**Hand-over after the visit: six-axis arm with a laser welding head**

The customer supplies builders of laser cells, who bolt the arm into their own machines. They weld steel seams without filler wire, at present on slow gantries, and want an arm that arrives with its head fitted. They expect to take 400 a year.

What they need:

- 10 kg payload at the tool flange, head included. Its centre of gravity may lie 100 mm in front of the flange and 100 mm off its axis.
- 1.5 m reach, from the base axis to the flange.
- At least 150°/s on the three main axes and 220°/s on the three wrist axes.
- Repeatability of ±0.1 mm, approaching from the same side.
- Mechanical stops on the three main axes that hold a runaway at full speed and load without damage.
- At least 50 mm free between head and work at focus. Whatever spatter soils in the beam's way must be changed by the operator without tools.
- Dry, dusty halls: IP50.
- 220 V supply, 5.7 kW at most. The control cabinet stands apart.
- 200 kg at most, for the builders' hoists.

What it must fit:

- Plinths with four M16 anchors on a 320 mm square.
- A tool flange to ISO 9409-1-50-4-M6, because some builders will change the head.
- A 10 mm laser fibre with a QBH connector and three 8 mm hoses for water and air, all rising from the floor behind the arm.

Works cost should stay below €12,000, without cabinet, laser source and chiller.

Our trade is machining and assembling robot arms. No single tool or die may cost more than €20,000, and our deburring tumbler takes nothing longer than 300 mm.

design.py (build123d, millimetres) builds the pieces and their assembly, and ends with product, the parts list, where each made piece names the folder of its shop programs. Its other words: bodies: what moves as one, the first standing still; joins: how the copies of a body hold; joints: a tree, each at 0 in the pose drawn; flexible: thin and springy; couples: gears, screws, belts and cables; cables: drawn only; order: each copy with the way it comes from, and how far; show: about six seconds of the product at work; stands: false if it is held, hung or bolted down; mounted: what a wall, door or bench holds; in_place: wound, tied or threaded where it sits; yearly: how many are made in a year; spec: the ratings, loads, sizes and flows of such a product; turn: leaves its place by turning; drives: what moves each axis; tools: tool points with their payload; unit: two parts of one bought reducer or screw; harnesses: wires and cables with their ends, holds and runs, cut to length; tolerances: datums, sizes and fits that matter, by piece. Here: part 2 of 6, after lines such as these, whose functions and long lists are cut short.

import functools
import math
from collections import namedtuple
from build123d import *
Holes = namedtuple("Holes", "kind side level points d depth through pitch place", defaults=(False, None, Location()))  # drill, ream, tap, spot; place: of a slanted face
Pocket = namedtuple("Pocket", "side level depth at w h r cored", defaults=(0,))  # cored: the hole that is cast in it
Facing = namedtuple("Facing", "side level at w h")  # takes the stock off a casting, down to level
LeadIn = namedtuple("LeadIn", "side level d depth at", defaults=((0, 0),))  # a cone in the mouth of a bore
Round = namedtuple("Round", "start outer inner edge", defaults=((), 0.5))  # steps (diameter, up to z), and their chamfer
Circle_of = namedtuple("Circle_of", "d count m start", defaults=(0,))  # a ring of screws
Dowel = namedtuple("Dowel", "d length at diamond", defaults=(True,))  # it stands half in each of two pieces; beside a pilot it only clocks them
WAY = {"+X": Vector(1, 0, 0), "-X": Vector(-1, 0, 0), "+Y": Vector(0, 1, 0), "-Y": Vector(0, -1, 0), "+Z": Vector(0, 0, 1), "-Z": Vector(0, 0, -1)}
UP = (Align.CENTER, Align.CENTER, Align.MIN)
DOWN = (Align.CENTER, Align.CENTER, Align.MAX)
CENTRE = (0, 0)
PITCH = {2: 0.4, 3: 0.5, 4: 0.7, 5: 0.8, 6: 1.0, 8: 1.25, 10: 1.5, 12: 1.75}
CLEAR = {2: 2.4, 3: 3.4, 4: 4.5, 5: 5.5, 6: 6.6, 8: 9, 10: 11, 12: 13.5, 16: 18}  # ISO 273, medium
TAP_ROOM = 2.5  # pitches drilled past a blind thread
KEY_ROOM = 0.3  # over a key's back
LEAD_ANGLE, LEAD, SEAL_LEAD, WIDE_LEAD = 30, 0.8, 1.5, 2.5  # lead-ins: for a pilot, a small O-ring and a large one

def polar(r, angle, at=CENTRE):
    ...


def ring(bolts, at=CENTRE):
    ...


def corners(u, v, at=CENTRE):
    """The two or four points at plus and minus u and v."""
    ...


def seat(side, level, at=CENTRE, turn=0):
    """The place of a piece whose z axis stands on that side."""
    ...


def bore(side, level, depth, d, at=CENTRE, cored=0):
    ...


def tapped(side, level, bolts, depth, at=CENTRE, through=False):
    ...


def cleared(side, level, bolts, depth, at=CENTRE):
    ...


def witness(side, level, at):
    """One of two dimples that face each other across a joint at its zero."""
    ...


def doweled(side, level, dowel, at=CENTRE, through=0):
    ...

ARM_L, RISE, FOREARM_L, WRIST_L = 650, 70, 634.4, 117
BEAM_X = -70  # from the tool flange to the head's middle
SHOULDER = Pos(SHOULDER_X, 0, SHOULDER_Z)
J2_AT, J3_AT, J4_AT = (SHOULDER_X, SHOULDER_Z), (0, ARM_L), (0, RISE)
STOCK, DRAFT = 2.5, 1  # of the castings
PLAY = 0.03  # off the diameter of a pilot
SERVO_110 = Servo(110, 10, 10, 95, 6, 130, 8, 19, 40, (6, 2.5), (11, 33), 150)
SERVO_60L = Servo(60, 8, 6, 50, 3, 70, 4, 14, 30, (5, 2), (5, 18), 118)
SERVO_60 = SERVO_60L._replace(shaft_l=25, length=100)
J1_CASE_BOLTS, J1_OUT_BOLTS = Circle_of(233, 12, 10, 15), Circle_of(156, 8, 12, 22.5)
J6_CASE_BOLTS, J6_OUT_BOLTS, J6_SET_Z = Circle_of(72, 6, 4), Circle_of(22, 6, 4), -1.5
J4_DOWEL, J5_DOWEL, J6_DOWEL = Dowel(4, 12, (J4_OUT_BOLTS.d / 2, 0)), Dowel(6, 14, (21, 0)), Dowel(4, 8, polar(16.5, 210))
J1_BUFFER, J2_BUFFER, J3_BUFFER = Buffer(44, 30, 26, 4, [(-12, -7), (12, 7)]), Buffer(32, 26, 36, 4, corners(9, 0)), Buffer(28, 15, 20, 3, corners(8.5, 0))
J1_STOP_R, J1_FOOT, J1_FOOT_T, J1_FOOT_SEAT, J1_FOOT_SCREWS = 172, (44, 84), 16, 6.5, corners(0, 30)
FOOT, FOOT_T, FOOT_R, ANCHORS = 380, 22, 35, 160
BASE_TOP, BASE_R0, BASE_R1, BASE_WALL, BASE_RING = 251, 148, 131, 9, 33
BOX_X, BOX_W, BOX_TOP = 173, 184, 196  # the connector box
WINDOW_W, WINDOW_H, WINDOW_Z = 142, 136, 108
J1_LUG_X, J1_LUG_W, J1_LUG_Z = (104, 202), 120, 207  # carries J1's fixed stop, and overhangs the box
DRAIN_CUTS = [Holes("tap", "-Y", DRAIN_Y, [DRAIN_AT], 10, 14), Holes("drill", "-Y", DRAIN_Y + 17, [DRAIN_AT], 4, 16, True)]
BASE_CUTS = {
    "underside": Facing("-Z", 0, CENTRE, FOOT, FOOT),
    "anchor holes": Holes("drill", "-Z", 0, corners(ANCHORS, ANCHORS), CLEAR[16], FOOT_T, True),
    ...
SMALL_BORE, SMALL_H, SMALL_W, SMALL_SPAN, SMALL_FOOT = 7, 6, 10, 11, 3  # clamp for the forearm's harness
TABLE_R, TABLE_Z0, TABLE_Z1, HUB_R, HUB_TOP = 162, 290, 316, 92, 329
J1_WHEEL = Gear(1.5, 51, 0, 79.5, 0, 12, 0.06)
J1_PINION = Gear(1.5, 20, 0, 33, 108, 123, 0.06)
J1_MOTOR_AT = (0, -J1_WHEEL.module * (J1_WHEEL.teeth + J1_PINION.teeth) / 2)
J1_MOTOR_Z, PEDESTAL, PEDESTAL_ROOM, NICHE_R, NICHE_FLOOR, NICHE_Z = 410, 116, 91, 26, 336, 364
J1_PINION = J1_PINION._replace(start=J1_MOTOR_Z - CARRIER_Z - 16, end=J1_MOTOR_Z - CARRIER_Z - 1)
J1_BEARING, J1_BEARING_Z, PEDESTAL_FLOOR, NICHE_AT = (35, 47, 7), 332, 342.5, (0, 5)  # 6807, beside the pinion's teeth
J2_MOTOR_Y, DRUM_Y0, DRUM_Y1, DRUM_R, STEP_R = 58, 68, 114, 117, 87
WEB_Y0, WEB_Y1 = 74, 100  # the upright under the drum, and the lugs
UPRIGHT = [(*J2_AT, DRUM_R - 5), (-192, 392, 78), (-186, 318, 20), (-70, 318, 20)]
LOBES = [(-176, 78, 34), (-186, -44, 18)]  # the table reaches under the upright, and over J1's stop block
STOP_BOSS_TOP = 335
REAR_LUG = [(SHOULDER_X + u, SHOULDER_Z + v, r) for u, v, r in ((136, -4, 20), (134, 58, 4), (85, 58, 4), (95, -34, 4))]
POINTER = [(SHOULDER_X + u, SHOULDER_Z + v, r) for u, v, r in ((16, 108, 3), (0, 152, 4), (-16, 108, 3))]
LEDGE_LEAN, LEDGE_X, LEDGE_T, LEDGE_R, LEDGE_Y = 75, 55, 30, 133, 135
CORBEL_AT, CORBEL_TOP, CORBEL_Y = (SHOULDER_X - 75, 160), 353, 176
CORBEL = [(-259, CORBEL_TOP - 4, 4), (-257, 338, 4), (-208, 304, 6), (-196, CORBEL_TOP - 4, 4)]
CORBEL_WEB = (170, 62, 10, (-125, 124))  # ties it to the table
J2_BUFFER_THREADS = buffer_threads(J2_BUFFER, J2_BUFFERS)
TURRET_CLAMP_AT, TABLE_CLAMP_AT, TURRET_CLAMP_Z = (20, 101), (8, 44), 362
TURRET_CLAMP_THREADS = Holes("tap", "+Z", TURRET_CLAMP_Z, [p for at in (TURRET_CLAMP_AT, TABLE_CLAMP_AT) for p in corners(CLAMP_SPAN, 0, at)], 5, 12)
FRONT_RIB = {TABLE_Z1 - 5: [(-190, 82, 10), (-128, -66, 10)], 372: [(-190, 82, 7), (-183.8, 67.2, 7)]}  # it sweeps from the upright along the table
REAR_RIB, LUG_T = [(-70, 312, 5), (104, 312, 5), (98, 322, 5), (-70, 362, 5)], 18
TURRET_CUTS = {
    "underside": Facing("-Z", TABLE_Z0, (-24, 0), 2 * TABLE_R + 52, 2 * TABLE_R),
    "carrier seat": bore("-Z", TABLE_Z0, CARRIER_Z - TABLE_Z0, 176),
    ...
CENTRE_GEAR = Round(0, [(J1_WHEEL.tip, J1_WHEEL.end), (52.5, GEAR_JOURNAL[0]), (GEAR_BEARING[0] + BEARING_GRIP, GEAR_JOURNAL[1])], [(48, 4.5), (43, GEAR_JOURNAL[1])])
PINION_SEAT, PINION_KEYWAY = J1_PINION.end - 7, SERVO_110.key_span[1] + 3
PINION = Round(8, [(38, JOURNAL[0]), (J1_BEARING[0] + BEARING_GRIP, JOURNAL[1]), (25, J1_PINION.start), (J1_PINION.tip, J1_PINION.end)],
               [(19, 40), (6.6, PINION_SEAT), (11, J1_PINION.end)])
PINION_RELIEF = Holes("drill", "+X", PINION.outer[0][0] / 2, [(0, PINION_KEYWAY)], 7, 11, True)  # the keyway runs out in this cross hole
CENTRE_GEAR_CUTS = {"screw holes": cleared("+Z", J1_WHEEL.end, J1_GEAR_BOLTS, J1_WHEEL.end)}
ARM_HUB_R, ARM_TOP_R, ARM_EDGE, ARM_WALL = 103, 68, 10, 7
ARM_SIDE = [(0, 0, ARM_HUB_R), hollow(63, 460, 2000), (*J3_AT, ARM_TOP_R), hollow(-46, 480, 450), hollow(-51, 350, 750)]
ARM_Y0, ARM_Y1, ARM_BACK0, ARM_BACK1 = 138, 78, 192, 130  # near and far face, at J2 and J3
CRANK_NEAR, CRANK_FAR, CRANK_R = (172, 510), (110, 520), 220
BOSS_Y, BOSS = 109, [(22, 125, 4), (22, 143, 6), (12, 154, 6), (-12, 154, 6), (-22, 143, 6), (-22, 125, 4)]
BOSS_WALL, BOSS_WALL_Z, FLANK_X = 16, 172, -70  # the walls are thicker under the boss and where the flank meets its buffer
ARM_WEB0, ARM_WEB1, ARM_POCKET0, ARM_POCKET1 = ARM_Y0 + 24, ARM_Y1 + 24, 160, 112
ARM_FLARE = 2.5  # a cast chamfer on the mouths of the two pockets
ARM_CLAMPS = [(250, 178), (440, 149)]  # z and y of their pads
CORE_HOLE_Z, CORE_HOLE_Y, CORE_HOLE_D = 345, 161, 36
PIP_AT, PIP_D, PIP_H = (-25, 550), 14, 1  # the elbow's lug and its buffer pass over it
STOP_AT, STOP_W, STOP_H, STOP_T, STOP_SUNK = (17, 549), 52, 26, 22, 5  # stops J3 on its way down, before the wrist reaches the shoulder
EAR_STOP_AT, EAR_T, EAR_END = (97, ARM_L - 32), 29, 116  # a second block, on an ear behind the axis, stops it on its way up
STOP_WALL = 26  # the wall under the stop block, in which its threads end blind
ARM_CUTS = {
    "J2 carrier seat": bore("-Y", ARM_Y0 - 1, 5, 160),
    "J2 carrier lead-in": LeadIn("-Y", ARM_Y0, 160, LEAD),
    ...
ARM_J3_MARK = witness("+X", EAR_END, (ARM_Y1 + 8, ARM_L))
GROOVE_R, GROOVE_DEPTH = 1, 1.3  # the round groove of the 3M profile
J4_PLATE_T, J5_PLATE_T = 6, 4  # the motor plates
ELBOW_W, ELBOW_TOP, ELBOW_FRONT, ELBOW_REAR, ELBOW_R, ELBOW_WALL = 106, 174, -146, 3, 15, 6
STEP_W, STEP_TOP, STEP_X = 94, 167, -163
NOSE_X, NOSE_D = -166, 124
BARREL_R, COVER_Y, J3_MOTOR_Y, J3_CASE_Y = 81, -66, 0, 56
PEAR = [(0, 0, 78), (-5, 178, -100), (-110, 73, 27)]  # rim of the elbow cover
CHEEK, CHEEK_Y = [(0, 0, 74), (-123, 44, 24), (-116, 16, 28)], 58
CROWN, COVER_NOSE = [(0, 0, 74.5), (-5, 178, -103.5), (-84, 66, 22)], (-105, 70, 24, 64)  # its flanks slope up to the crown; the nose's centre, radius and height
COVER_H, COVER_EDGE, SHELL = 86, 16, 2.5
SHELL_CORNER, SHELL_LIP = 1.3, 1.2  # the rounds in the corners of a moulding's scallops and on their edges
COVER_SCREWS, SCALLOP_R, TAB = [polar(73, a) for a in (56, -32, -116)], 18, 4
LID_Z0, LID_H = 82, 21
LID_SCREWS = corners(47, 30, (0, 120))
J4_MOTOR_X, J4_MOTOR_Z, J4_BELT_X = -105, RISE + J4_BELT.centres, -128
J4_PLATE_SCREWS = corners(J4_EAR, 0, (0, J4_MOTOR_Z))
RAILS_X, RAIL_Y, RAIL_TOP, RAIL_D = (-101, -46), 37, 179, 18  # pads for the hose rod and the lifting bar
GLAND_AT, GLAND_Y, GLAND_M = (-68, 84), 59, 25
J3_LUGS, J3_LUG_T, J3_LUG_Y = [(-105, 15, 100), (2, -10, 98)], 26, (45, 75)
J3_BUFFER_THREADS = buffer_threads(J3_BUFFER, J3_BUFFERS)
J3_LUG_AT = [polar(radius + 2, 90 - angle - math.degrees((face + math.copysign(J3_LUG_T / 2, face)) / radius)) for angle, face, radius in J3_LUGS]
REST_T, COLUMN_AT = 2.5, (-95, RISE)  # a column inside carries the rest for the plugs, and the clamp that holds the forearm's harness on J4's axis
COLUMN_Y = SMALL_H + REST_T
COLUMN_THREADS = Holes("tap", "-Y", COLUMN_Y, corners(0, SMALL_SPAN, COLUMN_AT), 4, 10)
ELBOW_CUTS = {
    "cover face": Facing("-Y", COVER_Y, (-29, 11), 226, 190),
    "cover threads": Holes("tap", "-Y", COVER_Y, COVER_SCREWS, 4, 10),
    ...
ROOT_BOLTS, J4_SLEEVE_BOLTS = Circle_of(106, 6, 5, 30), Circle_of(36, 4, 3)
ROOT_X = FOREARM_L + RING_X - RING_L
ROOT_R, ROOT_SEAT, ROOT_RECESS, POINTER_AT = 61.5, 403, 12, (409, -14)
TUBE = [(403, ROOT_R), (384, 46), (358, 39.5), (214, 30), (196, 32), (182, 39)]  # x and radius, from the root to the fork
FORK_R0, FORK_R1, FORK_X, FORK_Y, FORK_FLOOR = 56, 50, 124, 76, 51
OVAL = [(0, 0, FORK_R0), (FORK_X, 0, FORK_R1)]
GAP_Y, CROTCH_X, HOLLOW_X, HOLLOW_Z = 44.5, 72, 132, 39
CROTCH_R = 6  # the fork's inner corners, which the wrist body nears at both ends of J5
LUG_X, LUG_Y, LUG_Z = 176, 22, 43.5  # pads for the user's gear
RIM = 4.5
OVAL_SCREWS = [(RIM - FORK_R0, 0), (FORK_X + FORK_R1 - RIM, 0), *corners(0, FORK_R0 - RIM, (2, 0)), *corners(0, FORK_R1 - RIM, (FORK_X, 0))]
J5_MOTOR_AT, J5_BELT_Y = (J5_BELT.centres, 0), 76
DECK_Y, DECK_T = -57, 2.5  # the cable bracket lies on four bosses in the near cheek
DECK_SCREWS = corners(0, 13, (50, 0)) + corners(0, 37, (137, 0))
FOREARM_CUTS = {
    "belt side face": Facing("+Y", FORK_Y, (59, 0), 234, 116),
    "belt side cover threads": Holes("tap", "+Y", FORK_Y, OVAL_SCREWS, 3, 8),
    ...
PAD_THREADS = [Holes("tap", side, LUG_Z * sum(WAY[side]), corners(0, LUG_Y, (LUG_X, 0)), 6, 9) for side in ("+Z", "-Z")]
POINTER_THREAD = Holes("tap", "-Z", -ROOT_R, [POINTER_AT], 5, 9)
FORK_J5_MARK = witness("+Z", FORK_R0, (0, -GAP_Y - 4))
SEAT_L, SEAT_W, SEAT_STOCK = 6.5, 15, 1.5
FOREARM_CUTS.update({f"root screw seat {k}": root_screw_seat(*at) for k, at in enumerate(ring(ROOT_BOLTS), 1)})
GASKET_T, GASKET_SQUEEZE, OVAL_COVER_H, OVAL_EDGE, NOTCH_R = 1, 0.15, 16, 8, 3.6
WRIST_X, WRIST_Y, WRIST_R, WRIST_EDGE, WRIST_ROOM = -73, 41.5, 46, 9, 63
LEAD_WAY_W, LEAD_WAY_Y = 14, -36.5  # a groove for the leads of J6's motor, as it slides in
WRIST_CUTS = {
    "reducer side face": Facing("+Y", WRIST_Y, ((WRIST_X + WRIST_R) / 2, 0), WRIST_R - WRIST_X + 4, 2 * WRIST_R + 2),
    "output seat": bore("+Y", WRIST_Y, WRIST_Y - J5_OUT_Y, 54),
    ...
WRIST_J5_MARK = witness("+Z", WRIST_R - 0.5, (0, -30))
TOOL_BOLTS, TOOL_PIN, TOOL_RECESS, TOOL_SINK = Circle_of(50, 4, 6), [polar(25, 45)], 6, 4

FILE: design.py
TOOL_FLANGE_CUTS = {
    "output screw holes": cleared("+Z", -TOOL_RECESS, J6_OUT_BOLTS, 7),
    "output screw seats": Holes("spot", "+Z", -TOOL_RECESS, ring(J6_OUT_BOLTS), 7.5, TOOL_SINK),
    "tool threads": tapped("+Z", 0, TOOL_BOLTS, 14.5, through=True),
    "dowel hole": Holes("ream", "+Z", 0, TOOL_PIN, 6, 7),
    "output dowel hole": doweled("-Z", -13, J6_DOWEL),
    "zero mark": witness("-Y", -31.5, (0, -10.5)),
}

# ---------------------------------------------------------------- laser head
ADAPTER_L, ADAPTER_SEAT, BAR_BOLTS = 29, 10, Circle_of(38, 4, 6, 45)
ADAPTER = Round(-5, [(31.5 - PLAY, 0), (66, ADAPTER_L)], [(20, ADAPTER_L)])
ADAPTER_CUTS = {
    "dowel hole": Holes("drill", "-Z", 0, TOOL_PIN, 6.1, 6),
    "screw holes": cleared("-Z", 0, TOOL_BOLTS, ADAPTER_L),
    "screw seats": Holes("spot", "+Z", ADAPTER_L, ring(TOOL_BOLTS), 11, ADAPTER_L - ADAPTER_SEAT),
    "bar threads": tapped("+Z", ADAPTER_L, BAR_BOLTS, 14),
}
BLOCK, BLOCK_R, BEAM_D = 54, 3, 30
HALF = BLOCK / 2
HEAD_TOP, HEAD_SEAM, HEAD_KNEE, HEAD_SOLE, OUTLET_Z = 30, -22, -88, -142, -166
MIRROR_Z, OUTLET_Y = (HEAD_KNEE + HEAD_SOLE) / 2, -75
HEAD_END = OUTLET_Y - HALF
BAR_T, BAR_W, BAR_TOP, BAR_REACH, BAR_BEND = 5, 40, 219, 68, 5
BAR_L, BAR_PAD_H = 300, 48
BAR_X = -ADAPTER_L - BEAM_X  # its back
BACK_W, BACK_H, BACK_Z, BACK_T = 110, 48, -59, BAR_X - BAR_T - HALF
BACK_SCREWS, BLOCK_SCREWS = corners(47, 16, (0, BACK_Z)), corners(10, 13, (0, BACK_Z - 2))
TIE_SCREWS, SOLE_SCREWS, SPARE_HOLES_Z = corners(21.5, 21.5), corners(22, 19.5), (7, -33, -71)
# The fibre ends in the focus of the collimating lens. A flat mirror folds the beam, and a parabolic one focuses it 67 below the shield.
LENS_D, LENS_EDGE, LENS_SAG, LENS_SEAT, MIRROR_FOCUS = 38, 3, 2.6, 18, 200
SPACER = Round(0, [(LENS_D, 17.4)], [(32, 17.4)])  # holds the lens and centres the two blocks
# The fibre's socket is a QBH receiver, with a bayonet and interlock contacts; it lies under a wrap of dust tape
FIBRE_SOCKET = Round(-5, [(BEAM_D - PLAY, 0), (47, 6), (26, 44), (24, 58)], [(20, 24), (16.05, 58)])
FIBRE_SOCKET_BOLTS, BAYONET_Z, BAYONET_TURN, FIBRE_END_Z = Circle_of(38, 4, 3), 50, 40, 29
WRAP, WRAP_T = [(24, 0), (24, 8), (22.6, 16), (16, 30), (14, 52), (11.5, 62)], 0.48  # radius, z


def spare_threads(*heights):
    return {f"accessory threads {side}": Holes("tap", side, HALF * sum(WAY[side]), [(u, z) for z in heights for u in (-10, 10)], 4, 5) for side in ("-X", "-Y", "+Y")}


TOP_BLOCK_CUTS = {
    "beam bore": bore("+Z", HEAD_TOP, HEAD_TOP - HEAD_SEAM + 0.5, BEAM_D),
    "tie screw holes": Holes("drill", "+Z", HEAD_TOP, TIE_SCREWS, CLEAR[5], HEAD_TOP - HEAD_SEAM, True),
    "spacer seat": bore("-Z", HEAD_SEAM, 4, LENS_D + 0.1),
    "socket threads": tapped("+Z", HEAD_TOP, FIBRE_SOCKET_BOLTS, 8),
    **spare_threads(SPARE_HOLES_Z[0]),
}
LENS_BLOCK_CUTS = {
    "lens seat": bore("+Z", HEAD_SEAM, LENS_SEAT, LENS_D + 0.1),
    "beam bore": Holes("spot", "+Z", HEAD_SEAM - LENS_SEAT, [CENTRE], BEAM_D, HEAD_SEAM - LENS_SEAT - HEAD_KNEE, True),
    "tie screw threads": Holes("tap", "+Z", HEAD_SEAM, TIE_SCREWS, 5, 12),
    "sole screw threads": Holes("tap", "-Z", HEAD_KNEE, SOLE_SCREWS, 5, 19),
    "back plate threads": Holes("tap", "+X", HALF, BLOCK_SCREWS, 4, 9),
    **spare_threads(*SPARE_HOLES_Z[1:]),
}
MIRROR_D, MIRROR_PIN = 36, 17.3
MIRROR = Round(0, [(40, 4), (MIRROR_D - 0.05, 44)], [(30, 1.2), (26, 8), (0, 44)], 0.3)  # water runs in its back
CAP_T, PORTS = 10, corners(9, 0)
CAP_DOWEL = Dowel(2, 6, (-10.5, 19.8), diamond=False)  # off centre, so that a cap and its mirror go in one way only
END_CAP_SCREWS, KNEE_CAP, KNEE_CAP_SCREWS = corners(21.5, 21.5), 46, corners(15, 18)
OUTLET_SCREWS, OUTLET_D = corners(15, 21.5, (0, OUTLET_Y)), 25
GALLERY_AT, GALLERY_PORTS = (-22.5, -36), [(-36, -98), (-36, -131)]
MIRROR_BLOCK_CUTS = {
    "beam inlet": bore("+Z", HEAD_KNEE, HALF, BEAM_D),
    "sole screw holes": Holes("drill", "+Z", HEAD_KNEE, SOLE_SCREWS, CLEAR[5], BLOCK, True),
    "beam outlet": bore("-Z", HEAD_SOLE, HALF, OUTLET_D, (0, OUTLET_Y)),
    "outlet threads": Holes("tap", "-Z", HEAD_SOLE, OUTLET_SCREWS, 4, 8),
    "water gallery": Holes("drill", "-Z", HEAD_SOLE, [GALLERY_AT], 4.2, 48),
    "gallery plug thread": Holes("tap", "-Z", HEAD_SOLE, [GALLERY_AT], 5, 6.5),
    "water ports": Holes("tap", "-X", -HALF, GALLERY_PORTS, 5, 3.5, True),
    "knee mirror seat": bore("+Y", HALF, 4, 40.2, (0, MIRROR_Z)),
    "knee bore": bore("+Y", HALF - 4, 61, MIRROR_D, (0, MIRROR_Z)),
    "knee cap threads": Holes("tap", "+Y", HALF, corners(*KNEE_CAP_SCREWS[-1], (0, MIRROR_Z)), 3, 7),
    "knee cap dowel hole": Holes("ream", "+Y", HALF, [(CAP_DOWEL.at[0], MIRROR_Z - CAP_DOWEL.at[1])], CAP_DOWEL.d, 4),
    "end mirror seat": bore("-Y", HEAD_END, 4, 40.2, (0, MIRROR_Z)),
    "end bore": bore("-Y", HEAD_END + 4, 61, MIRROR_D, (0, MIRROR_Z)),
    "end cap threads": Holes("tap", "-Y", HEAD_END, corners(*END_CAP_SCREWS[-1], (0, MIRROR_Z)), 3, 7),
    "end cap dowel hole": doweled("-Y", HEAD_END, CAP_DOWEL, (0, MIRROR_Z)),
}
CAP_SEAT = 6.5


def cap_cuts(screws):
    return {
        "screw holes": Holes("drill", "+Z", CAP_T, screws, CLEAR[3], CAP_T, True),
        "screw seats": Holes("spot", "+Z", CAP_T, screws, 6.5, CAP_T - CAP_SEAT),
        "water ports": Holes("tap", "+Z", CAP_T, PORTS, 5, CAP_T, True),
        "dowel holes": Holes("ream", "-Z", 0, [(0, MIRROR_PIN), CAP_DOWEL.at], 2, 4),
    }


AIR_PORT, PIPE_D, PIPE_WALL, PIPE_IN = (0, -13), 4, 0.75, 5
PIPE_LEAD, PIPE_LEAD_ANGLE = 1.5, 16  # a cone on each end leads the pipe into its O-ring, whichever way it is put in
PIPE_SEAL = (6.4, 2)  # diameter and depth, for an O-ring 4 x 1.5 that the post holder keeps in
KNEE_CAP_CUTS = cap_cuts(KNEE_CAP_SCREWS)
END_CAP_CUTS = {
    **cap_cuts(END_CAP_SCREWS),
    "air port": Holes("tap", "+Z", CAP_T, [AIR_PORT], 5, 5.3),
    "pipe seat": Holes("spot", "-Y", -HALF, [(0, CAP_T / 2)], PIPE_D + 0.1, PIPE_IN + 0.5),
    "seal recess": Holes("spot", "-Y", -HALF, [(0, CAP_T / 2)], *PIPE_SEAL),
    "air way": Holes("drill", "-Y", PIPE_IN + 0.5 - HALF, [(0, CAP_T / 2)], 3, 8.5, True),
}
MIRROR_CUTS = {"dowel hole": Holes("ream", "-Z", 0, [(0, -MIRROR_PIN)], 2, 2.5)}
GLASS_D, GLASS_T, GLASS_SEAT = 30, 2, 3.6
# The window lies in a drawer, which is pulled out toward the front; an O-ring on the glass seals against the mirror block
DRAWER_W, DRAWER_T, DRAWER_END, DRAWER_FRONT, DRAWER_H, DRAWER_PLAY = 36, 6, 18, 6, 21, 0.2
DRAWER_TOP, DRAWER_SCREWS = HEAD_SOLE - DRAWER_PLAY, corners(11, 0, (OUTLET_Y, HEAD_SOLE - 15))
DRAWER_CUTS = {
    "window seat": bore("+Z", DRAWER_TOP, GLASS_SEAT - DRAWER_PLAY, GLASS_D + 0.2, (0, OUTLET_Y)),
    "beam bore": Holes("spot", "+Z", HEAD_SOLE - GLASS_SEAT, [(0, OUTLET_Y)], OUTLET_D, DRAWER_T - GLASS_SEAT + 1, True),
    "underside": Pocket("-Z", HEAD_SOLE - DRAWER_H, DRAWER_H - DRAWER_T, (0, OUTLET_Y), BLOCK, DRAWER_W + 16, 6.5),
    "screw holes": Holes("drill", "-X", -HALF - DRAWER_FRONT, DRAWER_SCREWS, CLEAR[3], DRAWER_FRONT, True),
}
HOLDER_W, HOLDER_T, HOLDER_H, HOLDER_Z = 48, 10, 18, -151.3
HOLDER_SCREWS = corners(8, 0, (0, HOLDER_Z))
PIPE_AT = (0, HEAD_END - HOLDER_T / 2)
ROD_D, RODS, SHIELD_Z = 6, corners(15.5, 0, PIPE_AT), -247
OUTLET_CUTS = {
    "drawer slot": Pocket("+Z", HEAD_SOLE, DRAWER_T, (DRAWER_END + DRAWER_PLAY - HALF, OUTLET_Y), BLOCK, DRAWER_W + 2 * DRAWER_PLAY, 4.2),
    "beam bore": Holes("spot", "+Z", HEAD_SOLE - DRAWER_T, [(0, OUTLET_Y)], OUTLET_D + 1, HEAD_SOLE - DRAWER_T - OUTLET_Z, True),
    "screw holes": Holes("drill", "+Z", HEAD_SOLE, OUTLET_SCREWS, CLEAR[4], HEAD_SOLE - OUTLET_Z, True),
    "holder threads": Holes("tap", "-Y", HEAD_END, HOLDER_SCREWS, 4, 7.5),
    "drawer threads": Holes("tap", "-X", -HALF, DRAWER_SCREWS, 3, 7),
}
HOLDER_TOP = HOLDER_Z + HOLDER_H / 2
HOLDER_CUTS = {
    "post holes": Holes("drill", "+Z", HOLDER_TOP, RODS, ROD_D + 0.1, HOLDER_H, True),
    "pipe hole": Holes("drill", "+Z", HOLDER_TOP, [PIPE_AT], PIPE_D + 0.5, HOLDER_H, True),
    "screw holes": Holes("drill", "-Y", HEAD_END - HOLDER_T, HOLDER_SCREWS, CLEAR[4], HOLDER_T, True),
    **{f"set screw thread {side}": Holes("tap", side, HOLDER_W / 2 * sum(WAY[side]), [(RODS[0][1], HOLDER_Z)], 3, 6, True) for side in ("-X", "+X")},
}
KNIFE_Y0, KNIFE_Y1, KNIFE_Z0, KNIFE_Z1 = -115, -93, -188, -172
KNIFE_Z, KNIFE_GALLERY_Y = (KNIFE_Z0 + KNIFE_Z1) / 2, -100
PIPE_L = HEAD_SOLE - KNIFE_Z1 + 2 * PIPE_IN
KNIFE_CUTS = {
    "post holes": Holes("drill", "+Z", KNIFE_Z1, RODS, ROD_D + 0.1, KNIFE_Z1 - KNIFE_Z0, True),
    "set screw threads": Holes("tap", "-Y", KNIFE_Y0, [(x, KNIFE_Z) for x, _ in RODS], 3, 5.5, True),
    "air gallery": Holes("drill", "+X", HOLDER_W / 2, [(KNIFE_GALLERY_Y, KNIFE_Z)], 4.2, 40),
    "gallery plug thread": Holes("tap", "+X", HOLDER_W / 2, [(KNIFE_GALLERY_Y, KNIFE_Z)], 5, 6.5),
    "pipe seat": Holes("drill", "+Z", KNIFE_Z1, [PIPE_AT], PIPE_D + 0.1, 10),
    "cross way": Holes("drill", "+Y", KNIFE_Y1, [(0, KNIFE_Z)], 2.5, KNIFE_Y1 - PIPE_AT[1]),
    "cross plug thread": Holes("tap", "+Y", KNIFE_Y1, [(0, KNIFE_Z)], 3, 4),
    "jets": Holes("drill", "+Y", KNIFE_Y1, [(x, KNIFE_Z) for x in range(-12, 13, 8)], 1.5, 5.5, True),
}
SHIELD_POST = Round(0, [(ROD_D, HOLDER_TOP - SHIELD_Z)])
SHIELD_POST_CUTS = {"shield thread": Holes("tap", "-Z", 0, [CENTRE], 3, 8)}
SHIELD_T, SHIELD_W, SHIELD_Y0, SHIELD_Y1, SHIELD_LIP, SHIELD_HOLE = 1.2, 48, -113, -40, 7, 32
BACK_SEAT = HALF + 4.5
BACK_CUTS = {
    "block screw holes": Holes("drill", "+X", HALF + BACK_T, BLOCK_SCREWS, CLEAR[4], BACK_T, True),
    "block screw seats": Holes("spot", "+X", HALF + BACK_T, BLOCK_SCREWS, 8, HALF + BACK_T - BACK_SEAT),
    "bar screw holes": Holes("drill", "+X", HALF + BACK_T, BACK_SCREWS, CLEAR[5], BACK_T, True),
}
MAST_T, MAST_X, MAST_H, MAST_REACH, MAST_BEND = 4, -16, 236, 164, 5  # the hose rod, a flat bar, from the middle of its foot
MAST_W = 20
MAST_FOOT = (44, 96, 3)
HOSE_D, FIBRE_D, UNION_L, UNION_BORE, GUARD_L, TIE_W, TIE_T = 8, 10, 40, 3, 18, 4.8, 1.3
ON_ROD = [(-8.4, 4.3), (0, 4.3), (8.4, 4.3), (0, 13.7)]  # three hoses and the fibre, from the rod's top
ON_BAR = [(y, BAR_TOP + z) for y, z in ON_ROD[:3]]
BUNDLE_TIE = [(*ON_ROD[2], HOSE_D / 2 + 0.4), (*ON_ROD[3], FIBRE_D / 2 + 0.4), (*ON_ROD[0], HOSE_D / 2 + 0.4)]
ROD_TIE = [(MAST_W / 2, -MAST_T / 2, MAST_T / 2), *BUNDLE_TIE, (-MAST_W / 2, -MAST_T / 2, MAST_T / 2)]
BAR_TIE = [(BAR_W / 2, BAR_TOP - BAR_T / 2, BAR_T / 2), (*ON_BAR[2], HOSE_D / 2 + 0.4), (*ON_BAR[0], HOSE_D / 2 + 0.4), (-BAR_W / 2, BAR_TOP - BAR_T / 2, BAR_T / 2)]


# ---------------------------------------------------------------- sketches and features that many pieces share
def level_plane(axis, level):
    return {"X": Plane.YZ.offset(level), "Y": Plane.XZ.offset(-level), "Z": Plane.XY.offset(level)}[axis[-1]]


def oblong(w, h, r, at=CENTRE):
    """The four corner circles of a rounded rectangle."""
    return [(at[0] + i * (w / 2 - r), at[1] + j * (h / 2 - r), r) for i, j in ((1, -1), (1, 1), (-1, 1), (-1, -1))]


def lug(face, back, inner, outer, taper, r=2):
    """The corner circles of a lug between two levels of u; its back is shorter than its face."""
    way = math.copysign(r, back - face)
    circles = [(face + way, inner + r, r), (back - way, inner + r, r), (back - way, outer - taper - r, r), (face + way, outer - r, r)]
    return circles if way > 0 else circles[::-1]


def tangents(circles):
    """The straight lines from each circle (u, v, r) to the next, anticlockwise; r is negative in a hollow."""
    lines = []
    for (u0, v0, r0), (u1, v1, r1) in zip(circles, circles[1:] + circles[:1]):
        angle = math.degrees(math.atan2(v1 - v0, u1 - u0) - math.acos((r0 - r1) / math.hypot(u1 - u0, v1 - v0)))
        lines.append((polar(r0, angle, (u0, v0)), polar(r1, angle, (u1, v1))))
    return lines


def outline(circles, inset=0):
    """The face inside these circles and their tangents."""
    circles = [(u, v, r - inset) for u, v, r in circles]
    if len(circles) == 1:
        return Face(Wire.make_circle(circles[0][2], Plane(circles[0][:2])))
    lines, edges = tangents(circles), []
    for (a, b), (c, _) in zip(lines, lines[1:] + lines[:1]):
        edges += [Edge.make_line(a, b), Edge.make_tangent_arc(b, Vector(b) - Vector(a), c)]
    return Face(Wire(edges))


def prism(circles, axis, start, end, draft=0, edge=0, inset=0):
    """An outline drawn along an axis; it narrows by draft toward its end, whose edge is rounded."""
    way = WAY[("+" if end > start else "-") + axis]
    with BuildPart(mode=Mode.PRIVATE) as solid:
        if draft:
            narrower = inset + abs(end - start) * math.tan(math.radians(draft))
            loft([level_plane(axis, start) * outline(circles, inset), level_plane(axis, end) * outline(circles, narrower)], ruled=True)
        else:
            extrude(level_plane(axis, start) * outline(circles, inset), abs(end - start), dir=way)
        if edge:
            fillet(solid.faces().sort_by(Axis((0, 0, 0), way))[-1].edges(), edge)
    return solid.part


def drum(d, axis, start, end, at=CENTRE, **shape):
    return prism([(*at, d / 2)], axis, start, end, **shape)


def both_ways(circles, axis, reach, **shape):
    """A prism with draft on each side of the parting."""
    return prism(circles, axis, 0, reach, DRAFT, **shape) + prism(circles, axis, 0, -reach, DRAFT, **shape)


def polygon(points, plane=Plane.XZ):
    return plane * Face(Wire.make_polygon(points))


def contour(piece):
    """Half the section of a round piece as (radius, z), anticlockwise, with its outside corners chamfered."""
    def stairs(steps):
        starts = [piece.start] + [z for _, z in steps]
        return [(d / 2, z) for (d, end), start in zip(steps, starts) for z in (start, end)]

    inner = stairs(piece.inner or [(0, piece.outer[-1][1])])
    sharp, points = [Vector(p) for p in stairs(piece.outer) + inner[::-1]], []
    for a, b, c in zip(sharp[-1:] + sharp, sharp, sharp[1:] + sharp):
        size = min(piece.edge, 0.4 * (b - a).length, 0.4 * (c - b).length)
        outside = b.X > 0 and (b - a).cross(c - b).Z > 0
        points += [b + (a - b).normalized() * size, b + (c - b).normalized() * size] if outside else [b]
    return [(round(p.X, 4), round(p.Y, 4)) for p in points]


def turn(piece, mode=Mode.ADD):
    revolve(polygon(contour(piece)), Axis.Z, mode=mode)


def pitch_of(holes):
    return holes.pitch or PITCH[holes.d]


def machine(*cuts):
    """Takes faces, pockets and holes out of the part that is being built."""
    for cut in cuts:
        axis, out = cut.side[1], sum(WAY[cut.side])
        if isinstance(cut, LeadIn):
            with Locations(seat(cut.side, cut.level - out * cut.depth, cut.at)):
                Cone(cut.d / 2 - 0.001, cut.d / 2 + (cut.depth + 0.6) * math.tan(math.radians(LEAD_ANGLE)), cut.depth + 0.6, align=UP, mode=Mode.SUBTRACT)
        elif isinstance(cut, Facing):
            add(prism(oblong(cut.w + 4, cut.h + 4, 1, cut.at), axis, cut.level, cut.level + out * (STOCK + 1)), mode=Mode.SUBTRACT)
        elif isinstance(cut, Pocket):
            circles = [(*cut.at, cut.r)] if cut.w == cut.h == 2 * cut.r else oblong(cut.w, cut.h, cut.r, cut.at)
            add(prism(circles, axis, cut.level + out * 0.5, cut.level - out * cut.depth), mode=Mode.SUBTRACT)
        else:
            with Locations(*[cut.place * seat(cut.side, cut.level, at) for at in cut.points]):
                Cylinder(cut.d / 2, cut.depth, align=DOWN, mode=Mode.SUBTRACT)
                if cut.kind == "tap" and not cut.through:
                    Cylinder((cut.d - pitch_of(cut)) / 2, cut.depth + TAP_ROOM * pitch_of(cut), align=DOWN, mode=Mode.SUBTRACT)


def blend(part, solid, radius):
    """Adds a solid to a casting, with a fillet where the two meet."""
    before = part.part
    add(solid)
    fillet(new_edges(before, solid, combined=part.part), radius)


def tooth_gaps(gear):
    """Cuts involute teeth into the blank; a tooth lies on +x."""
    pressure, pitch_r = math.radians(20), gear.module * gear.teeth / 2
    base_r, root_r, top_r = pitch_r * math.cos(pressure), pitch_r + gear.module * (gear.shift - 1.25), gear.tip / 2 + 0.2
    thick = gear.module * (math.pi / 2 + 2 * gear.shift * math.tan(pressure)) - gear.backlash

    def flank(r, hand):
        roll = math.acos(min(base_r / r, 1))
        half_tooth = thick / (2 * pitch_r) + math.tan(pressure) - pressure - math.tan(roll) + roll
        return polar(r, hand * math.degrees(math.pi / gear.teeth - half_tooth))

    low = max(base_r, root_r)
    edges = [Edge.make_line(flank(r, -1), flank(r, 1)) for r in (root_r, top_r)]
    for hand in (-1, 1):
        edges.append(Edge.make_three_point_arc(*(flank(r, hand) for r in (low, (low + top_r) / 2, top_r))))
        if low > root_r:
            edges.append(Edge.make_line(flank(root_r, hand), flank(low, hand)))
    gap = Pos(0, 0, gear.start) * Face(Wire(edges))
    extrude([Rot(0, 0, 360 * (k + 0.5) / gear.teeth) * gap for k in range(gear.teeth)], gear.end - gear.start, dir=(0, 0, 1), mode=Mode.SUBTRACT)


def belt_grooves(pulley):
    """Cuts the grooves for a timing belt; a land lies on +x."""
    with Locations((0, 0, pulley.start)):
        with PolarLocations(pulley.tip / 2 + GROOVE_R - GROOVE_DEPTH, pulley.teeth, 180 / pulley.teeth):
            Cylinder(GROOVE_R, pulley.end - pulley.start, align=UP, mode=Mode.SUBTRACT)


def key_bar(shaft_d, key, start, end, mode=Mode.ADD):
    """A parallel key to DIN 6885 on +x, or its way in a hub."""
    width, high = (key[0] - 0.02, key[1]) if mode == Mode.ADD else (key[0], key[1] + KEY_ROOM)
    with Locations((0, 0, start)):
        Box(shaft_d / 2 + high, width, end - start, align=(Align.MIN, Align.CENTER, Align.MIN), mode=mode)


def folded(points, thickness, radius):
    """The section of a bent sheet; the points run anticlockwise along its outer face."""
    path = [Vector(p) for p in points]
    normals = [(b - a).normalized().rotate(Axis.Z, 90) * thickness for a, b in zip(path, path[1:])]
    inner = [p + n for p, n in zip(path, [normals[0], *(a + b for a, b in zip(normals, normals[1:])), normals[-1]])]
    face = Face(Wire.make_polygon(path + inner[::-1]))
    for bends, r in ((path[1:-1], radius + thickness), (inner[1:-1], radius))[::-1]:
        face = face.fillet_2d(r, [v for v in face.vertices() if any((Vector(v) - p).length < 0.01 for p in bends)])
    return face


# ---------------------------------------------------------------- castings: the skin with its stock, the cored room, the piece
@functools.cache
def base_skin():
    with BuildPart() as skin:
        add(prism(oblong(FOOT, FOOT, FOOT_R), "Z", -STOCK, FOOT_T, 2, 4))
        column = Solid.make_cone(BASE_R0, BASE_R1, BASE_TOP + STOCK - 10, Plane.XY.offset(10))
        box = prism(oblong(120, BOX_W, 10, (BOX_X - 54, 0)), "Z", 10, BOX_TOP, DRAFT, 6)
        blend(skin, column + box, 5)
        stop_lug = prism(oblong(J1_LUG_X[1] - J1_LUG_X[0], J1_LUG_W, 8, (sum(J1_LUG_X) / 2, 0)), "Z", BOX_TOP - 10, BASE_TOP + STOCK, DRAFT)
        stop_lug = (stop_lug - prism(oblong(60, 60, 3, (BOX_X + 29, J1_LUG_Z - 30)), "Y", -J1_LUG_W, J1_LUG_W)).solid()
        add(stop_lug.fillet(2, [stop_lug.edges().sort_by_distance((J1_LUG_X[1], 0, J1_LUG_Z))[0]]))
    return skin.part


@functools.cache
def base_room():
    under, cored = BASE_TOP - BASE_RING, BASE_CUTS["reducer seat"].cored / 2
    with BuildPart() as room:
        revolve(polygon([(0, -10), (BASE_R0 - BASE_WALL + 1, -10), (BASE_R1 - BASE_WALL + 3, under - 14), (BASE_R1 - 20, under), (cored, under),
                         (cored, BASE_TOP + 10), (0, BASE_TOP + 10)]), Axis.Z)
        add(prism(oblong(WINDOW_W, WINDOW_H, 6, (0, WINDOW_Z)), "X", 90, BOX_X + 12))
    return room.part


def make_base():
    with BuildPart() as base:
        add(base_skin())
        add(base_room(), mode=Mode.SUBTRACT)
        machine(*BASE_CUTS.values(), *DRAIN_CUTS)
    return base.part


def niche(radius):
    """The room beside the pedestal in which the cables leave J1."""
    return drum(2 * radius, "Z", NICHE_FLOOR, NICHE_Z + radius, NICHE_AT, edge=radius - 4)


@functools.cache
def turret_table():
    with BuildPart() as table:
        add(prism([(0, 0, TABLE_R), *LOBES], "Z", TABLE_Z0 - STOCK, TABLE_Z1, 2, 7))
        blend(table, drum(2 * HUB_R, "Z", TABLE_Z0, HUB_TOP, draft=2, edge=3), 5)
        add(prism(oblong(PEDESTAL + 2, PEDESTAL + 2, 14, J1_MOTOR_AT), "Z", TABLE_Z1 - 5, J1_MOTOR_Z + STOCK, DRAFT))
        loft([Plane.XY.offset(z) * outline(circles) for z, circles in FRONT_RIB.items()], ruled=True)
        add(prism(oblong(J1_FOOT[0] + 4, J1_FOOT[1], 14, (2 - J1_STOP_R, 0)), "Z", TABLE_Z1 - 10, STOP_BOSS_TOP, 3, 3))
        add(drum(2 * NICHE_R + 6, "Z", HUB_TOP - 5, NICHE_FLOOR, draft=2))
        for at in ring(J1_OUT_BOLTS):
            add(drum(22, "Z", HUB_TOP - 5, PEDESTAL_FLOOR, at, draft=2))
    return table.part

@functools.cache
def turret_skin():
    with BuildPart() as skin:
        add(drum(2 * DRUM_R, "Y", DRUM_Y1 + STOCK, DRUM_Y0, J2_AT, edge=10))
        blend(skin, drum(2 * STEP_R, "Y", DRUM_Y0 + 5, J2_MOTOR_Y - STOCK, J2_AT, edge=6), 5)
        add(prism(UPRIGHT, "Y", WEB_Y1, WEB_Y0, edge=8))
        add(prism(REAR_LUG, "Y", WEB_Y1, WEB_Y1 - LUG_T, edge=3))
        add(prism(POINTER, "Y", WEB_Y1, WEB_Y1 - 10, edge=2))
        for inner, start, end in ((LEDGE_R - 43, WEB_Y1 - LUG_T + 2, DRUM_Y1 - 2), (LEDGE_R - J2_BUFFER.w / 2 - 2, WEB_Y1, LEDGE_Y)):
            add(SHOULDER * Rot(0, LEDGE_LEAN, 0) * prism(lug(LEDGE_X, LEDGE_X + LEDGE_T, inner, LEDGE_R + J2_BUFFER.w / 2 + 2, 6), "Y", start, end))
        add(prism(CORBEL, "Y", WEB_Y1 - 12, CORBEL_Y, edge=2))
        add(prism(oblong(*CORBEL_WEB), "Z", TABLE_Z1 - 17, TABLE_Z1 - 2, edge=2))
        add(turret_table())
        add(prism(REAR_RIB, "Y", WEB_Y1 - 1, WEB_Y1 - LUG_T + 2, edge=4))
        add(prism(oblong(66, 26, 8, TURRET_CLAMP_AT), "Z", TABLE_Z1 - 5, TURRET_CLAMP_Z + STOCK, DRAFT))
        add(prism(oblong(62, 22, 8, TABLE_CLAMP_AT), "Z", TABLE_Z1, TURRET_CLAMP_Z, DRAFT))
        add(niche(NICHE_R), mode=Mode.SUBTRACT)
    return skin.part


@functools.cache
def turret_room():
    with BuildPart() as room:
        add(drum(PEDESTAL_ROOM, "Z", PEDESTAL_FLOOR, J1_MOTOR_Z + 10, J1_MOTOR_AT))
        add(niche(NICHE_R + 7), mode=Mode.SUBTRACT)
        add(drum(TURRET_CUTS["J2 reducer seat"].cored, "Y", DRUM_Y1 + 10, DRUM_Y1 - 29, J2_AT))
        add(drum(110, "Y", DRUM_Y1, J2_MOTOR_Y + 14, J2_AT, edge=4))
        add(drum(TURRET_CUTS["J2 motor seat"].cored, "Y", DRUM_Y1, J2_MOTOR_Y - 8, J2_AT))
    return room.part


def make_turret():
    with BuildPart() as turret:
        add(turret_skin())
        add(turret_room(), mode=Mode.SUBTRACT)
        machine(*TURRET_CUTS.values(), TURRET_CLAMP_THREADS, *J2_BUFFER_THREADS)
    return turret.part


def arm_front(inset):
    """The upper arm as seen from the front: it is cranked in toward the elbow."""
    low, high = -ARM_HUB_R - 20, ARM_L + ARM_TOP_R + 20
    near = zip((ARM_Y0, ARM_Y0, ARM_Y1, ARM_Y1), (low, *CRANK_NEAR, high))
    far = zip((ARM_BACK0, ARM_BACK0, ARM_BACK1, ARM_BACK1), (low, *CRANK_FAR, high))
    face = Face(Wire.make_polygon([(y - inset, z) for y, z in far] + [(y + inset, z) for y, z in near][::-1]))
    return face.fillet_2d(CRANK_R, [v for v in face.vertices() if low < v.Y < high])


def arm_half(wall, hand):
    """What lies on one side of the parting; with a wall, the room inside it."""
    past = 10
    with BuildPart(mode=Mode.PRIVATE) as half:
        loft([Plane.YZ.offset(hand * x) * arm_front(wall + x * math.tan(math.radians(DRAFT))) for x in (-past, ARM_HUB_R + past)], ruled=True)
        slab, side = half.part, prism(ARM_SIDE, "Y", ARM_Y1 - 10, ARM_BACK0 + 10, inset=wall)
        add(side, mode=Mode.INTERSECT)
        rim = [e for e in half.edges() if hand * (e @ 0.5).X > 1 - past and all(s.shell().distance_to(e @ 0.5) < 0.01 for s in (slab, side))]
        fillet(rim, ARM_EDGE - wall + 2 * bool(wall))
        split(bisect_by=Plane.YZ, keep=Keep.TOP if hand > 0 else Keep.BOTTOM)
    return half.part


@functools.cache
def arm_skin():
    with BuildPart() as skin:
        add([arm_half(0, hand) for hand in (-1, 1)])
        add(prism(BOSS, "Y", ARM_Y0 + 8, BOSS_Y, edge=3))  # J2's stop and zero mark
        add(prism(oblong(EAR_T, STOP_W + 24, 4, (ARM_Y1 + EAR_T / 2 - 0.5, EAR_STOP_AT[1] + 3)), "X", 0, EAR_END, DRAFT, 3))
        for z, y in ARM_CLAMPS:
            add(both_ways(oblong(20, 24, 4, (y + STOCK - 10, z)), "X", 34, edge=3))
        add(both_ways(oblong(12, 70, 3, (ARM_Y1 - PIP_H + 6, ARM_L)), "X", 36))  # it lies on this pad until J3's seat is bored
        add(drum(PIP_D, "Y", ARM_Y1 + 2, ARM_Y1 - PIP_H, PIP_AT, edge=1))
        add(drum(48, "Y", CORE_HOLE_Y - 11, CORE_HOLE_Y + STOCK, (0, CORE_HOLE_Z)))
    return skin.part


@functools.cache
def arm_room():
    with BuildPart() as room:
        add([arm_half(ARM_WALL, hand) for hand in (-1, 1)])
        add(prism(oblong(300, ARM_L - 60, 1, (0, ARM_L / 2)), "Y", 0, 300), mode=Mode.INTERSECT)
        add(drum(2 * ARM_HUB_R - 6, "Y", ARM_Y0 - 5, ARM_BACK0 + 5), mode=Mode.SUBTRACT)
        add(prism(oblong(200, 100, 1, (0, ARM_L - 14)), "Y", 0, 300), mode=Mode.SUBTRACT)
        add(prism(oblong(200, 70, 1, (0, STOP_AT[1] + 20)), "Y", 0, ARM_Y1 + STOP_WALL), mode=Mode.SUBTRACT)  # metal under the stop block
        add(prism(oblong(300, 2 * BOSS_WALL_Z, 1), "Y", 0, ARM_Y0 + BOSS_WALL), mode=Mode.SUBTRACT)
        add(prism(oblong(40, 2 * BOSS_WALL_Z, 1, (FLANK_X - 20, 0)), "Y", 0, 300), mode=Mode.SUBTRACT)
        for d, back, web, at, edge in ((ARM_POCKET0, ARM_BACK0, ARM_WEB0, CENTRE, 4), (ARM_POCKET1, ARM_BACK1, ARM_WEB1, J3_AT, 3)):
            add(drum(d, "Y", back + 10, web + 2, at, edge=edge))
            add(drum(d, "Y", back - ARM_FLARE, back + 1, at, draft=-45))
        add(prism(oblong(60, 16, 6, (0, ARM_WEB0 + 14)), "Z", 60, 120))  # the core's necks
        add(prism(oblong(44, 14, 6, (0, ARM_WEB1 + 13.5)), "Z", ARM_L - 80, ARM_L - 40))
    return room.part


def make_upper_arm():
    with BuildPart() as arm:
        add(arm_skin())
        add(arm_room(), mode=Mode.SUBTRACT)
        machine(*ARM_CUTS.values(), ARM_J3_MARK)
    return arm.part


@functools.cache
def elbow_skin():
    with BuildPart() as skin:
        add(prism(oblong(ELBOW_W, ELBOW_TOP - 30, ELBOW_R, (0, (ELBOW_TOP + 30) / 2)), "X", ELBOW_REAR + STOCK, ELBOW_FRONT, edge=4))
        blend(skin, drum(NOSE_D, "X", NOSE_X - STOCK, ELBOW_FRONT + 8, J4_AT, edge=8), 4)
        blend(skin, prism(oblong(STEP_W, STEP_TOP - RISE, ELBOW_R, (0, (STEP_TOP + RISE) / 2)), "X", ELBOW_FRONT + 5, STEP_X, edge=3), 2.5)
        blend(skin, both_ways(CHEEK, "Y", CHEEK_Y, edge=8), 4)
        add(prism(PEAR, "Y", 0, COVER_Y - STOCK, DRAFT, inset=PEAR[0][2] - BARREL_R))
        add(drum(2 * BARREL_R, "Y", 0, J3_CASE_Y + STOCK, draft=DRAFT))
        blend(skin, drum(44, "Y", 45, GLAND_Y + STOCK, GLAND_AT, draft=2), 4)
        for angle, face, radius in J3_LUGS:
            add(Rot(0, angle, 0) * prism(lug(face, face + math.copysign(J3_LUG_T, face), radius - 16, radius + 16, 4), "Y", *J3_LUG_Y, DRAFT))
        for x in RAILS_X:
            blend(skin, prism([(x, -RAIL_Y, RAIL_D / 2), (x, RAIL_Y, RAIL_D / 2)], "Z", ELBOW_TOP - 10, RAIL_TOP + STOCK), 2.5)
    return skin.part


@functools.cache
def elbow_room():
    inner, roof, front = ELBOW_W - 2 * ELBOW_WALL, ELBOW_TOP - ELBOW_WALL, ELBOW_FRONT + 7
    with BuildPart() as room:
        add(prism(oblong(inner, 116, 6, (0, 100)), "X", front, ELBOW_REAR - 8))
        add(prism(oblong(inner, 70, 6, (0, 123)), "X", front, ELBOW_REAR + 10))
        add(prism(oblong(SERVO_60L.frame + 4, 40, 6, (0, roof - 20)), "X", front, ELBOW_REAR + 10))
        add(prism(CHEEK, "Y", -inner / 2, inner / 2, inset=9))
        add(drum(2 * BARREL_R - 4, "Y", J3_MOTOR_Y - STOCK, J3_CASE_Y), mode=Mode.SUBTRACT)
        for at in J3_LUG_AT:
            add(prism([(0, 0, BARREL_R - 6), (*at, 22)], "Y", J3_CASE_Y, J3_CASE_Y - 16, edge=4), mode=Mode.SUBTRACT)  # metal under the lugs
        add(prism(oblong(12, 2 * SMALL_SPAN + 12, 5, COLUMN_AT), "Y", J3_CASE_Y, COLUMN_Y, DRAFT), mode=Mode.SUBTRACT)
        for y, z in J4_PLATE_SCREWS:
            add(drum(17, "X", front - 1, J4_MOTOR_X - J4_PLATE_T + STOCK, (y, z)), mode=Mode.SUBTRACT)
            add(prism(oblong(12, 14, 1, (y * 1.2, z)), "X", front - 1, J4_MOTOR_X - J4_PLATE_T - 2), mode=Mode.SUBTRACT)
        for at in LID_SCREWS:
            add(drum(11, "X", ELBOW_REAR + 12, ELBOW_REAR - 18, at), mode=Mode.SUBTRACT)
        add(prism(PEAR, "Y", COVER_Y - 10, J3_MOTOR_Y - STOCK, inset=5))
        for at in COVER_SCREWS:
            add(drum(12, "Y", COVER_Y - 12, COVER_Y + 20, at, edge=4), mode=Mode.SUBTRACT)
        add(drum(ELBOW_CUTS["J4 reducer seat"].cored, "X", NOSE_X - 10, front + 8, J4_AT))
        add(drum(ELBOW_CUTS["J3 motor seat"].cored, "Y", J3_MOTOR_Y - 10, J3_CASE_Y))
        add(drum(ELBOW_CUTS["J3 reducer seat"].cored, "Y", J3_CASE_Y + 10, J3_MOTOR_Y + 14, edge=4))
    return room.part


def make_elbow_housing():
    with BuildPart() as housing:
        add(elbow_skin())
        add(elbow_room(), mode=Mode.SUBTRACT)
        machine(*ELBOW_CUTS.values(), *J3_BUFFER_THREADS, COLUMN_THREADS)
    return housing.part


@functools.cache
def forearm_skin():
    with BuildPart() as skin:
        add(prism(OVAL, "Y", -FORK_Y - STOCK, FORK_Y + STOCK))
        with BuildSketch():
            with BuildLine():
                Polyline(TUBE[-1], (FORK_X + 10, TUBE[-1][1]), (FORK_X + 10, 0), (ROOT_X + STOCK, 0), (ROOT_X + STOCK, ROOT_R), TUBE[0])
                ThreePointArc(*TUBE[:3])
                Line(*TUBE[2:4])
                ThreePointArc(*TUBE[3:])
            make_face()
            fillet([v for v in vertices() if round(v.X) in (TUBE[0][0], TUBE[-1][0])], 4)
        revolve(axis=Axis.X)
        waist = [(LUG_X, -LUG_Y, 10), (LUG_X + 36, 0, -30), (LUG_X, LUG_Y, 10), (LUG_X - 36, 0, -30)]
        blend(skin, both_ways(waist, "Z", LUG_Z), 2)
        add(drum(12, "Z", -50, -ROOT_R, POINTER_AT, edge=1))
        for at in ring(ROOT_BOLTS):  # recesses for the heads of the screws
            add(prism([(*at, ROOT_RECESS / 2), (1.3 * at[0], 1.3 * at[1], ROOT_RECESS / 2 + 1)], "X", TUBE[1][0] - 6, ROOT_SEAT - SEAT_STOCK), mode=Mode.SUBTRACT)
        for way in (-1, 1):
            add(prism(oblong(200, 2 * GAP_Y, CROTCH_R, (CROTCH_X - 100, 0)), "Z", 0, way * (FORK_R0 + 2), -DRAFT), mode=Mode.SUBTRACT)
            add(prism(oblong(100, 2 * GAP_Y - 2, 12, (HOLLOW_X - 50, 0)), "Z", way * (FORK_R0 + 2), way * HOLLOW_Z, 5, 5), mode=Mode.SUBTRACT)
    return skin.part


@functools.cache
def forearm_room():
    floor, mouth = FORK_FLOOR + STOCK, FORK_Y + 10
    with BuildPart() as room:
        for way in (-1, 1):
            add(prism(OVAL, "Y", way * mouth, way * floor, inset=RIM))
            for at in OVAL_SCREWS:
                add(drum(8, "Y", way * mouth, way * floor, at), mode=Mode.SUBTRACT)
        revolve(polygon([(FORK_X, 0), (ROOT_X + 10, 0), (ROOT_X + 10, 33), (TUBE[2][0], 33), (TUBE[3][0], 24), (FORK_X, 24)], Plane.XY), Axis.X)
        add(prism(oblong(67, 63, 8, J5_MOTOR_AT), "Y", -mouth, mouth))  # the J5 motor
        add(prism(oblong(40, 36, 12, (FORK_X + 24, 0)), "Y", -floor, 0))  # the way past it to the near cheek
        add(prism(oblong(30, 2 * GAP_Y - 12, 6, (CROTCH_X + 22, 0)), "Z", -30, 30))
        add(drum(FOREARM_CUTS["J5 reducer seat"].cored, "Y", GAP_Y - 8, mouth))
        add(drum(FOREARM_CUTS["trunnion seat"].cored, "Y", 8 - GAP_Y, -mouth))
        add([drum(11, "Y", -floor + 1, DECK_Y - 2, at) for at in DECK_SCREWS], mode=Mode.SUBTRACT)
    return room.part


def make_forearm():
    with BuildPart() as forearm:
        add(forearm_skin())
        add(forearm_room(), mode=Mode.SUBTRACT)
        machine(*FOREARM_CUTS.values(), *PAD_THREADS, POINTER_THREAD, FORK_J5_MARK)
    return forearm.part


@functools.cache
def wrist_skin():
    front = WRIST_X - STOCK
    side = [(0, 0, WRIST_R), (front - 20, WRIST_R - 12, 12), (front - 20, 12 - WRIST_R, 12)]
    with BuildPart() as skin:
        add(both_ways(side, "Y", WRIST_Y + STOCK, edge=WRIST_EDGE))
        split(bisect_by=Plane.YZ.offset(front))
    return skin.part


@functools.cache
def wrist_room():
    with BuildPart() as room:
        add(prism(oblong(WRIST_ROOM, WRIST_ROOM, 8), "X", WRIST_X - 10, WRIST_X + SERVO_60.length + 1.5, edge=4))
        side = [(0, 0, WRIST_R - 6), (WRIST_X + 28, WRIST_R - 14, 8), (WRIST_X + 28, 14 - WRIST_R, 8)]
        add([prism(side, "Y", 0, hand * WRIST_ROOM / 2, edge=4) for hand in (-1, 1)])
        add(drum(WRIST_CUTS["cable bore"].cored, "Y", 0, -WRIST_Y - 8))
        add(prism(oblong(12, LEAD_WAY_W, 3, (LEAD_WAY_Y + 6, 0)), "X", WRIST_X - 10, 0))
    return room.part


def make_wrist_body():
    with BuildPart() as wrist:
        add(wrist_skin())
        add(wrist_room(), mode=Mode.SUBTRACT)
        machine(*WRIST_CUTS.values(), WRIST_J5_MARK)
    return wrist.part


# ---------------------------------------------------------------- moulded covers: the rim lies on z = 0
Cover = namedtuple("Cover", "rim height edge draft screws ways notch hole rounded crown nose", defaults=(False, None, None))
LID_RIM = [(ELBOW_W / 2 - 10, LID_Z0 + 10, 10), (ELBOW_W / 2 - ELBOW_R, ELBOW_TOP - ELBOW_R, ELBOW_R),
           (ELBOW_R - ELBOW_W / 2, ELBOW_TOP - ELBOW_R, ELBOW_R), (10 - ELBOW_W / 2, LID_Z0 + 10, 10)]
ELBOW_COVER = Cover(PEAR, COVER_H, COVER_EDGE, 2.5, COVER_SCREWS, [Vector(at).normalized() for at in COVER_SCREWS], SCALLOP_R, CLEAR[4], True, CROWN, COVER_NOSE)
REAR_LID = Cover(LID_RIM, LID_H, 8, 2, LID_SCREWS, [Vector(y, 0).normalized() for y, _ in LID_SCREWS], 4.8, CLEAR[4], True)
WRIST_COVER = Cover(OVAL, OVAL_COVER_H, OVAL_EDGE, 2, OVAL_SCREWS, [Vector((0, z) if z else (x, 0)).normalized() for x, z in OVAL_SCREWS], NOTCH_R, CLEAR[3])


def cover_form(cover, wall=0):
    """A cover's outer form with the scallops for its screws, or with a wall the room inside it."""
    with BuildPart(mode=Mode.PRIVATE) as form:
        if cover.crown:
            loft([outline(cover.rim, wall), Pos(0, 0, cover.height - wall) * outline(cover.crown, wall)], ruled=True)
            fillet(form.faces().sort_by(Axis.Z)[-1].edges(), cover.edge - wall)
            *at, radius, high = cover.nose
            add(drum(2 * (radius - wall), "Z", 0, high - wall, at, draft=cover.draft, edge=cover.edge - wall))
        else:
            add(prism(cover.rim, "Z", 0, cover.height - wall, cover.draft, cover.edge - wall, wall))
        for at, way in zip(cover.screws, cover.ways):
            near = Vector(at) + way * max(cover.notch - 6, 0)
            far, plain = near + way * 30, form.part
            scallop = prism([(near.X, near.Y, cover.notch + wall), (far.X, far.Y, cover.notch + wall + 3)], "Z", -1 if wall else TAB, cover.height + 1, -DRAFT)
            if cover.rounded and not wall:  # where the scallop's wall stands on the screw's tab
                scallop = scallop.fillet(SHELL_CORNER, scallop.faces().sort_by(Axis.Z)[0].edges())
            add(scallop, mode=Mode.SUBTRACT)
            if cover.rounded:
                rim = [edge for edge in new_edges(plain, scallop, combined=form.part) if edge.center().Z > 0.1]
                fillet(rim, SHELL_CORNER if wall else SHELL_LIP)
    return form.part


def shell_cover(cover):
    with BuildPart() as shell:
        add(cover_form(cover))
        add(cover_form(cover, SHELL), mode=Mode.SUBTRACT)
        with Locations(*cover.screws):
            Cylinder(cover.hole / 2, TAB, align=UP, mode=Mode.SUBTRACT)
    return shell.part


def make_elbow_cover():
    return shell_cover(ELBOW_COVER)


def make_rear_lid():
    return shell_cover(REAR_LID)


def make_wrist_cover():
    return shell_cover(WRIST_COVER)


# ---------------------------------------------------------------- turned pieces
def turned(piece, cuts=None):
    with BuildPart() as part:
        turn(piece)
        machine(*(cuts or {}).values())
    return part.part


def centre_gear_section(form, relief=0.6):
    """The corner at the foot of the hub is filled, against cracks in the quench."""
    points, (r, z) = contour(form), (form.outer[1][0] / 2, J1_WHEEL.end)
    k = points.index((r, z))
    return [*points[:k], (r + relief, z), (r, z + relief), *points[k + 1:]]


def make_j1_centre_gear():
    with BuildPart() as gear:
        revolve(polygon(centre_gear_section(CENTRE_GEAR)), Axis.Z)
        tooth_gaps(J1_WHEEL)
        machine(*CENTRE_GEAR_CUTS.values())
    return gear.part


def make_j1_pinion():
    with BuildPart() as pinion:
        turn(PINION)
        tooth_gaps(J1_PINION)
        key_bar(SERVO_110.shaft, SERVO_110.key, PINION.start, PINION_KEYWAY, Mode.SUBTRACT)
        machine(PINION_RELIEF)
    return pinion.part
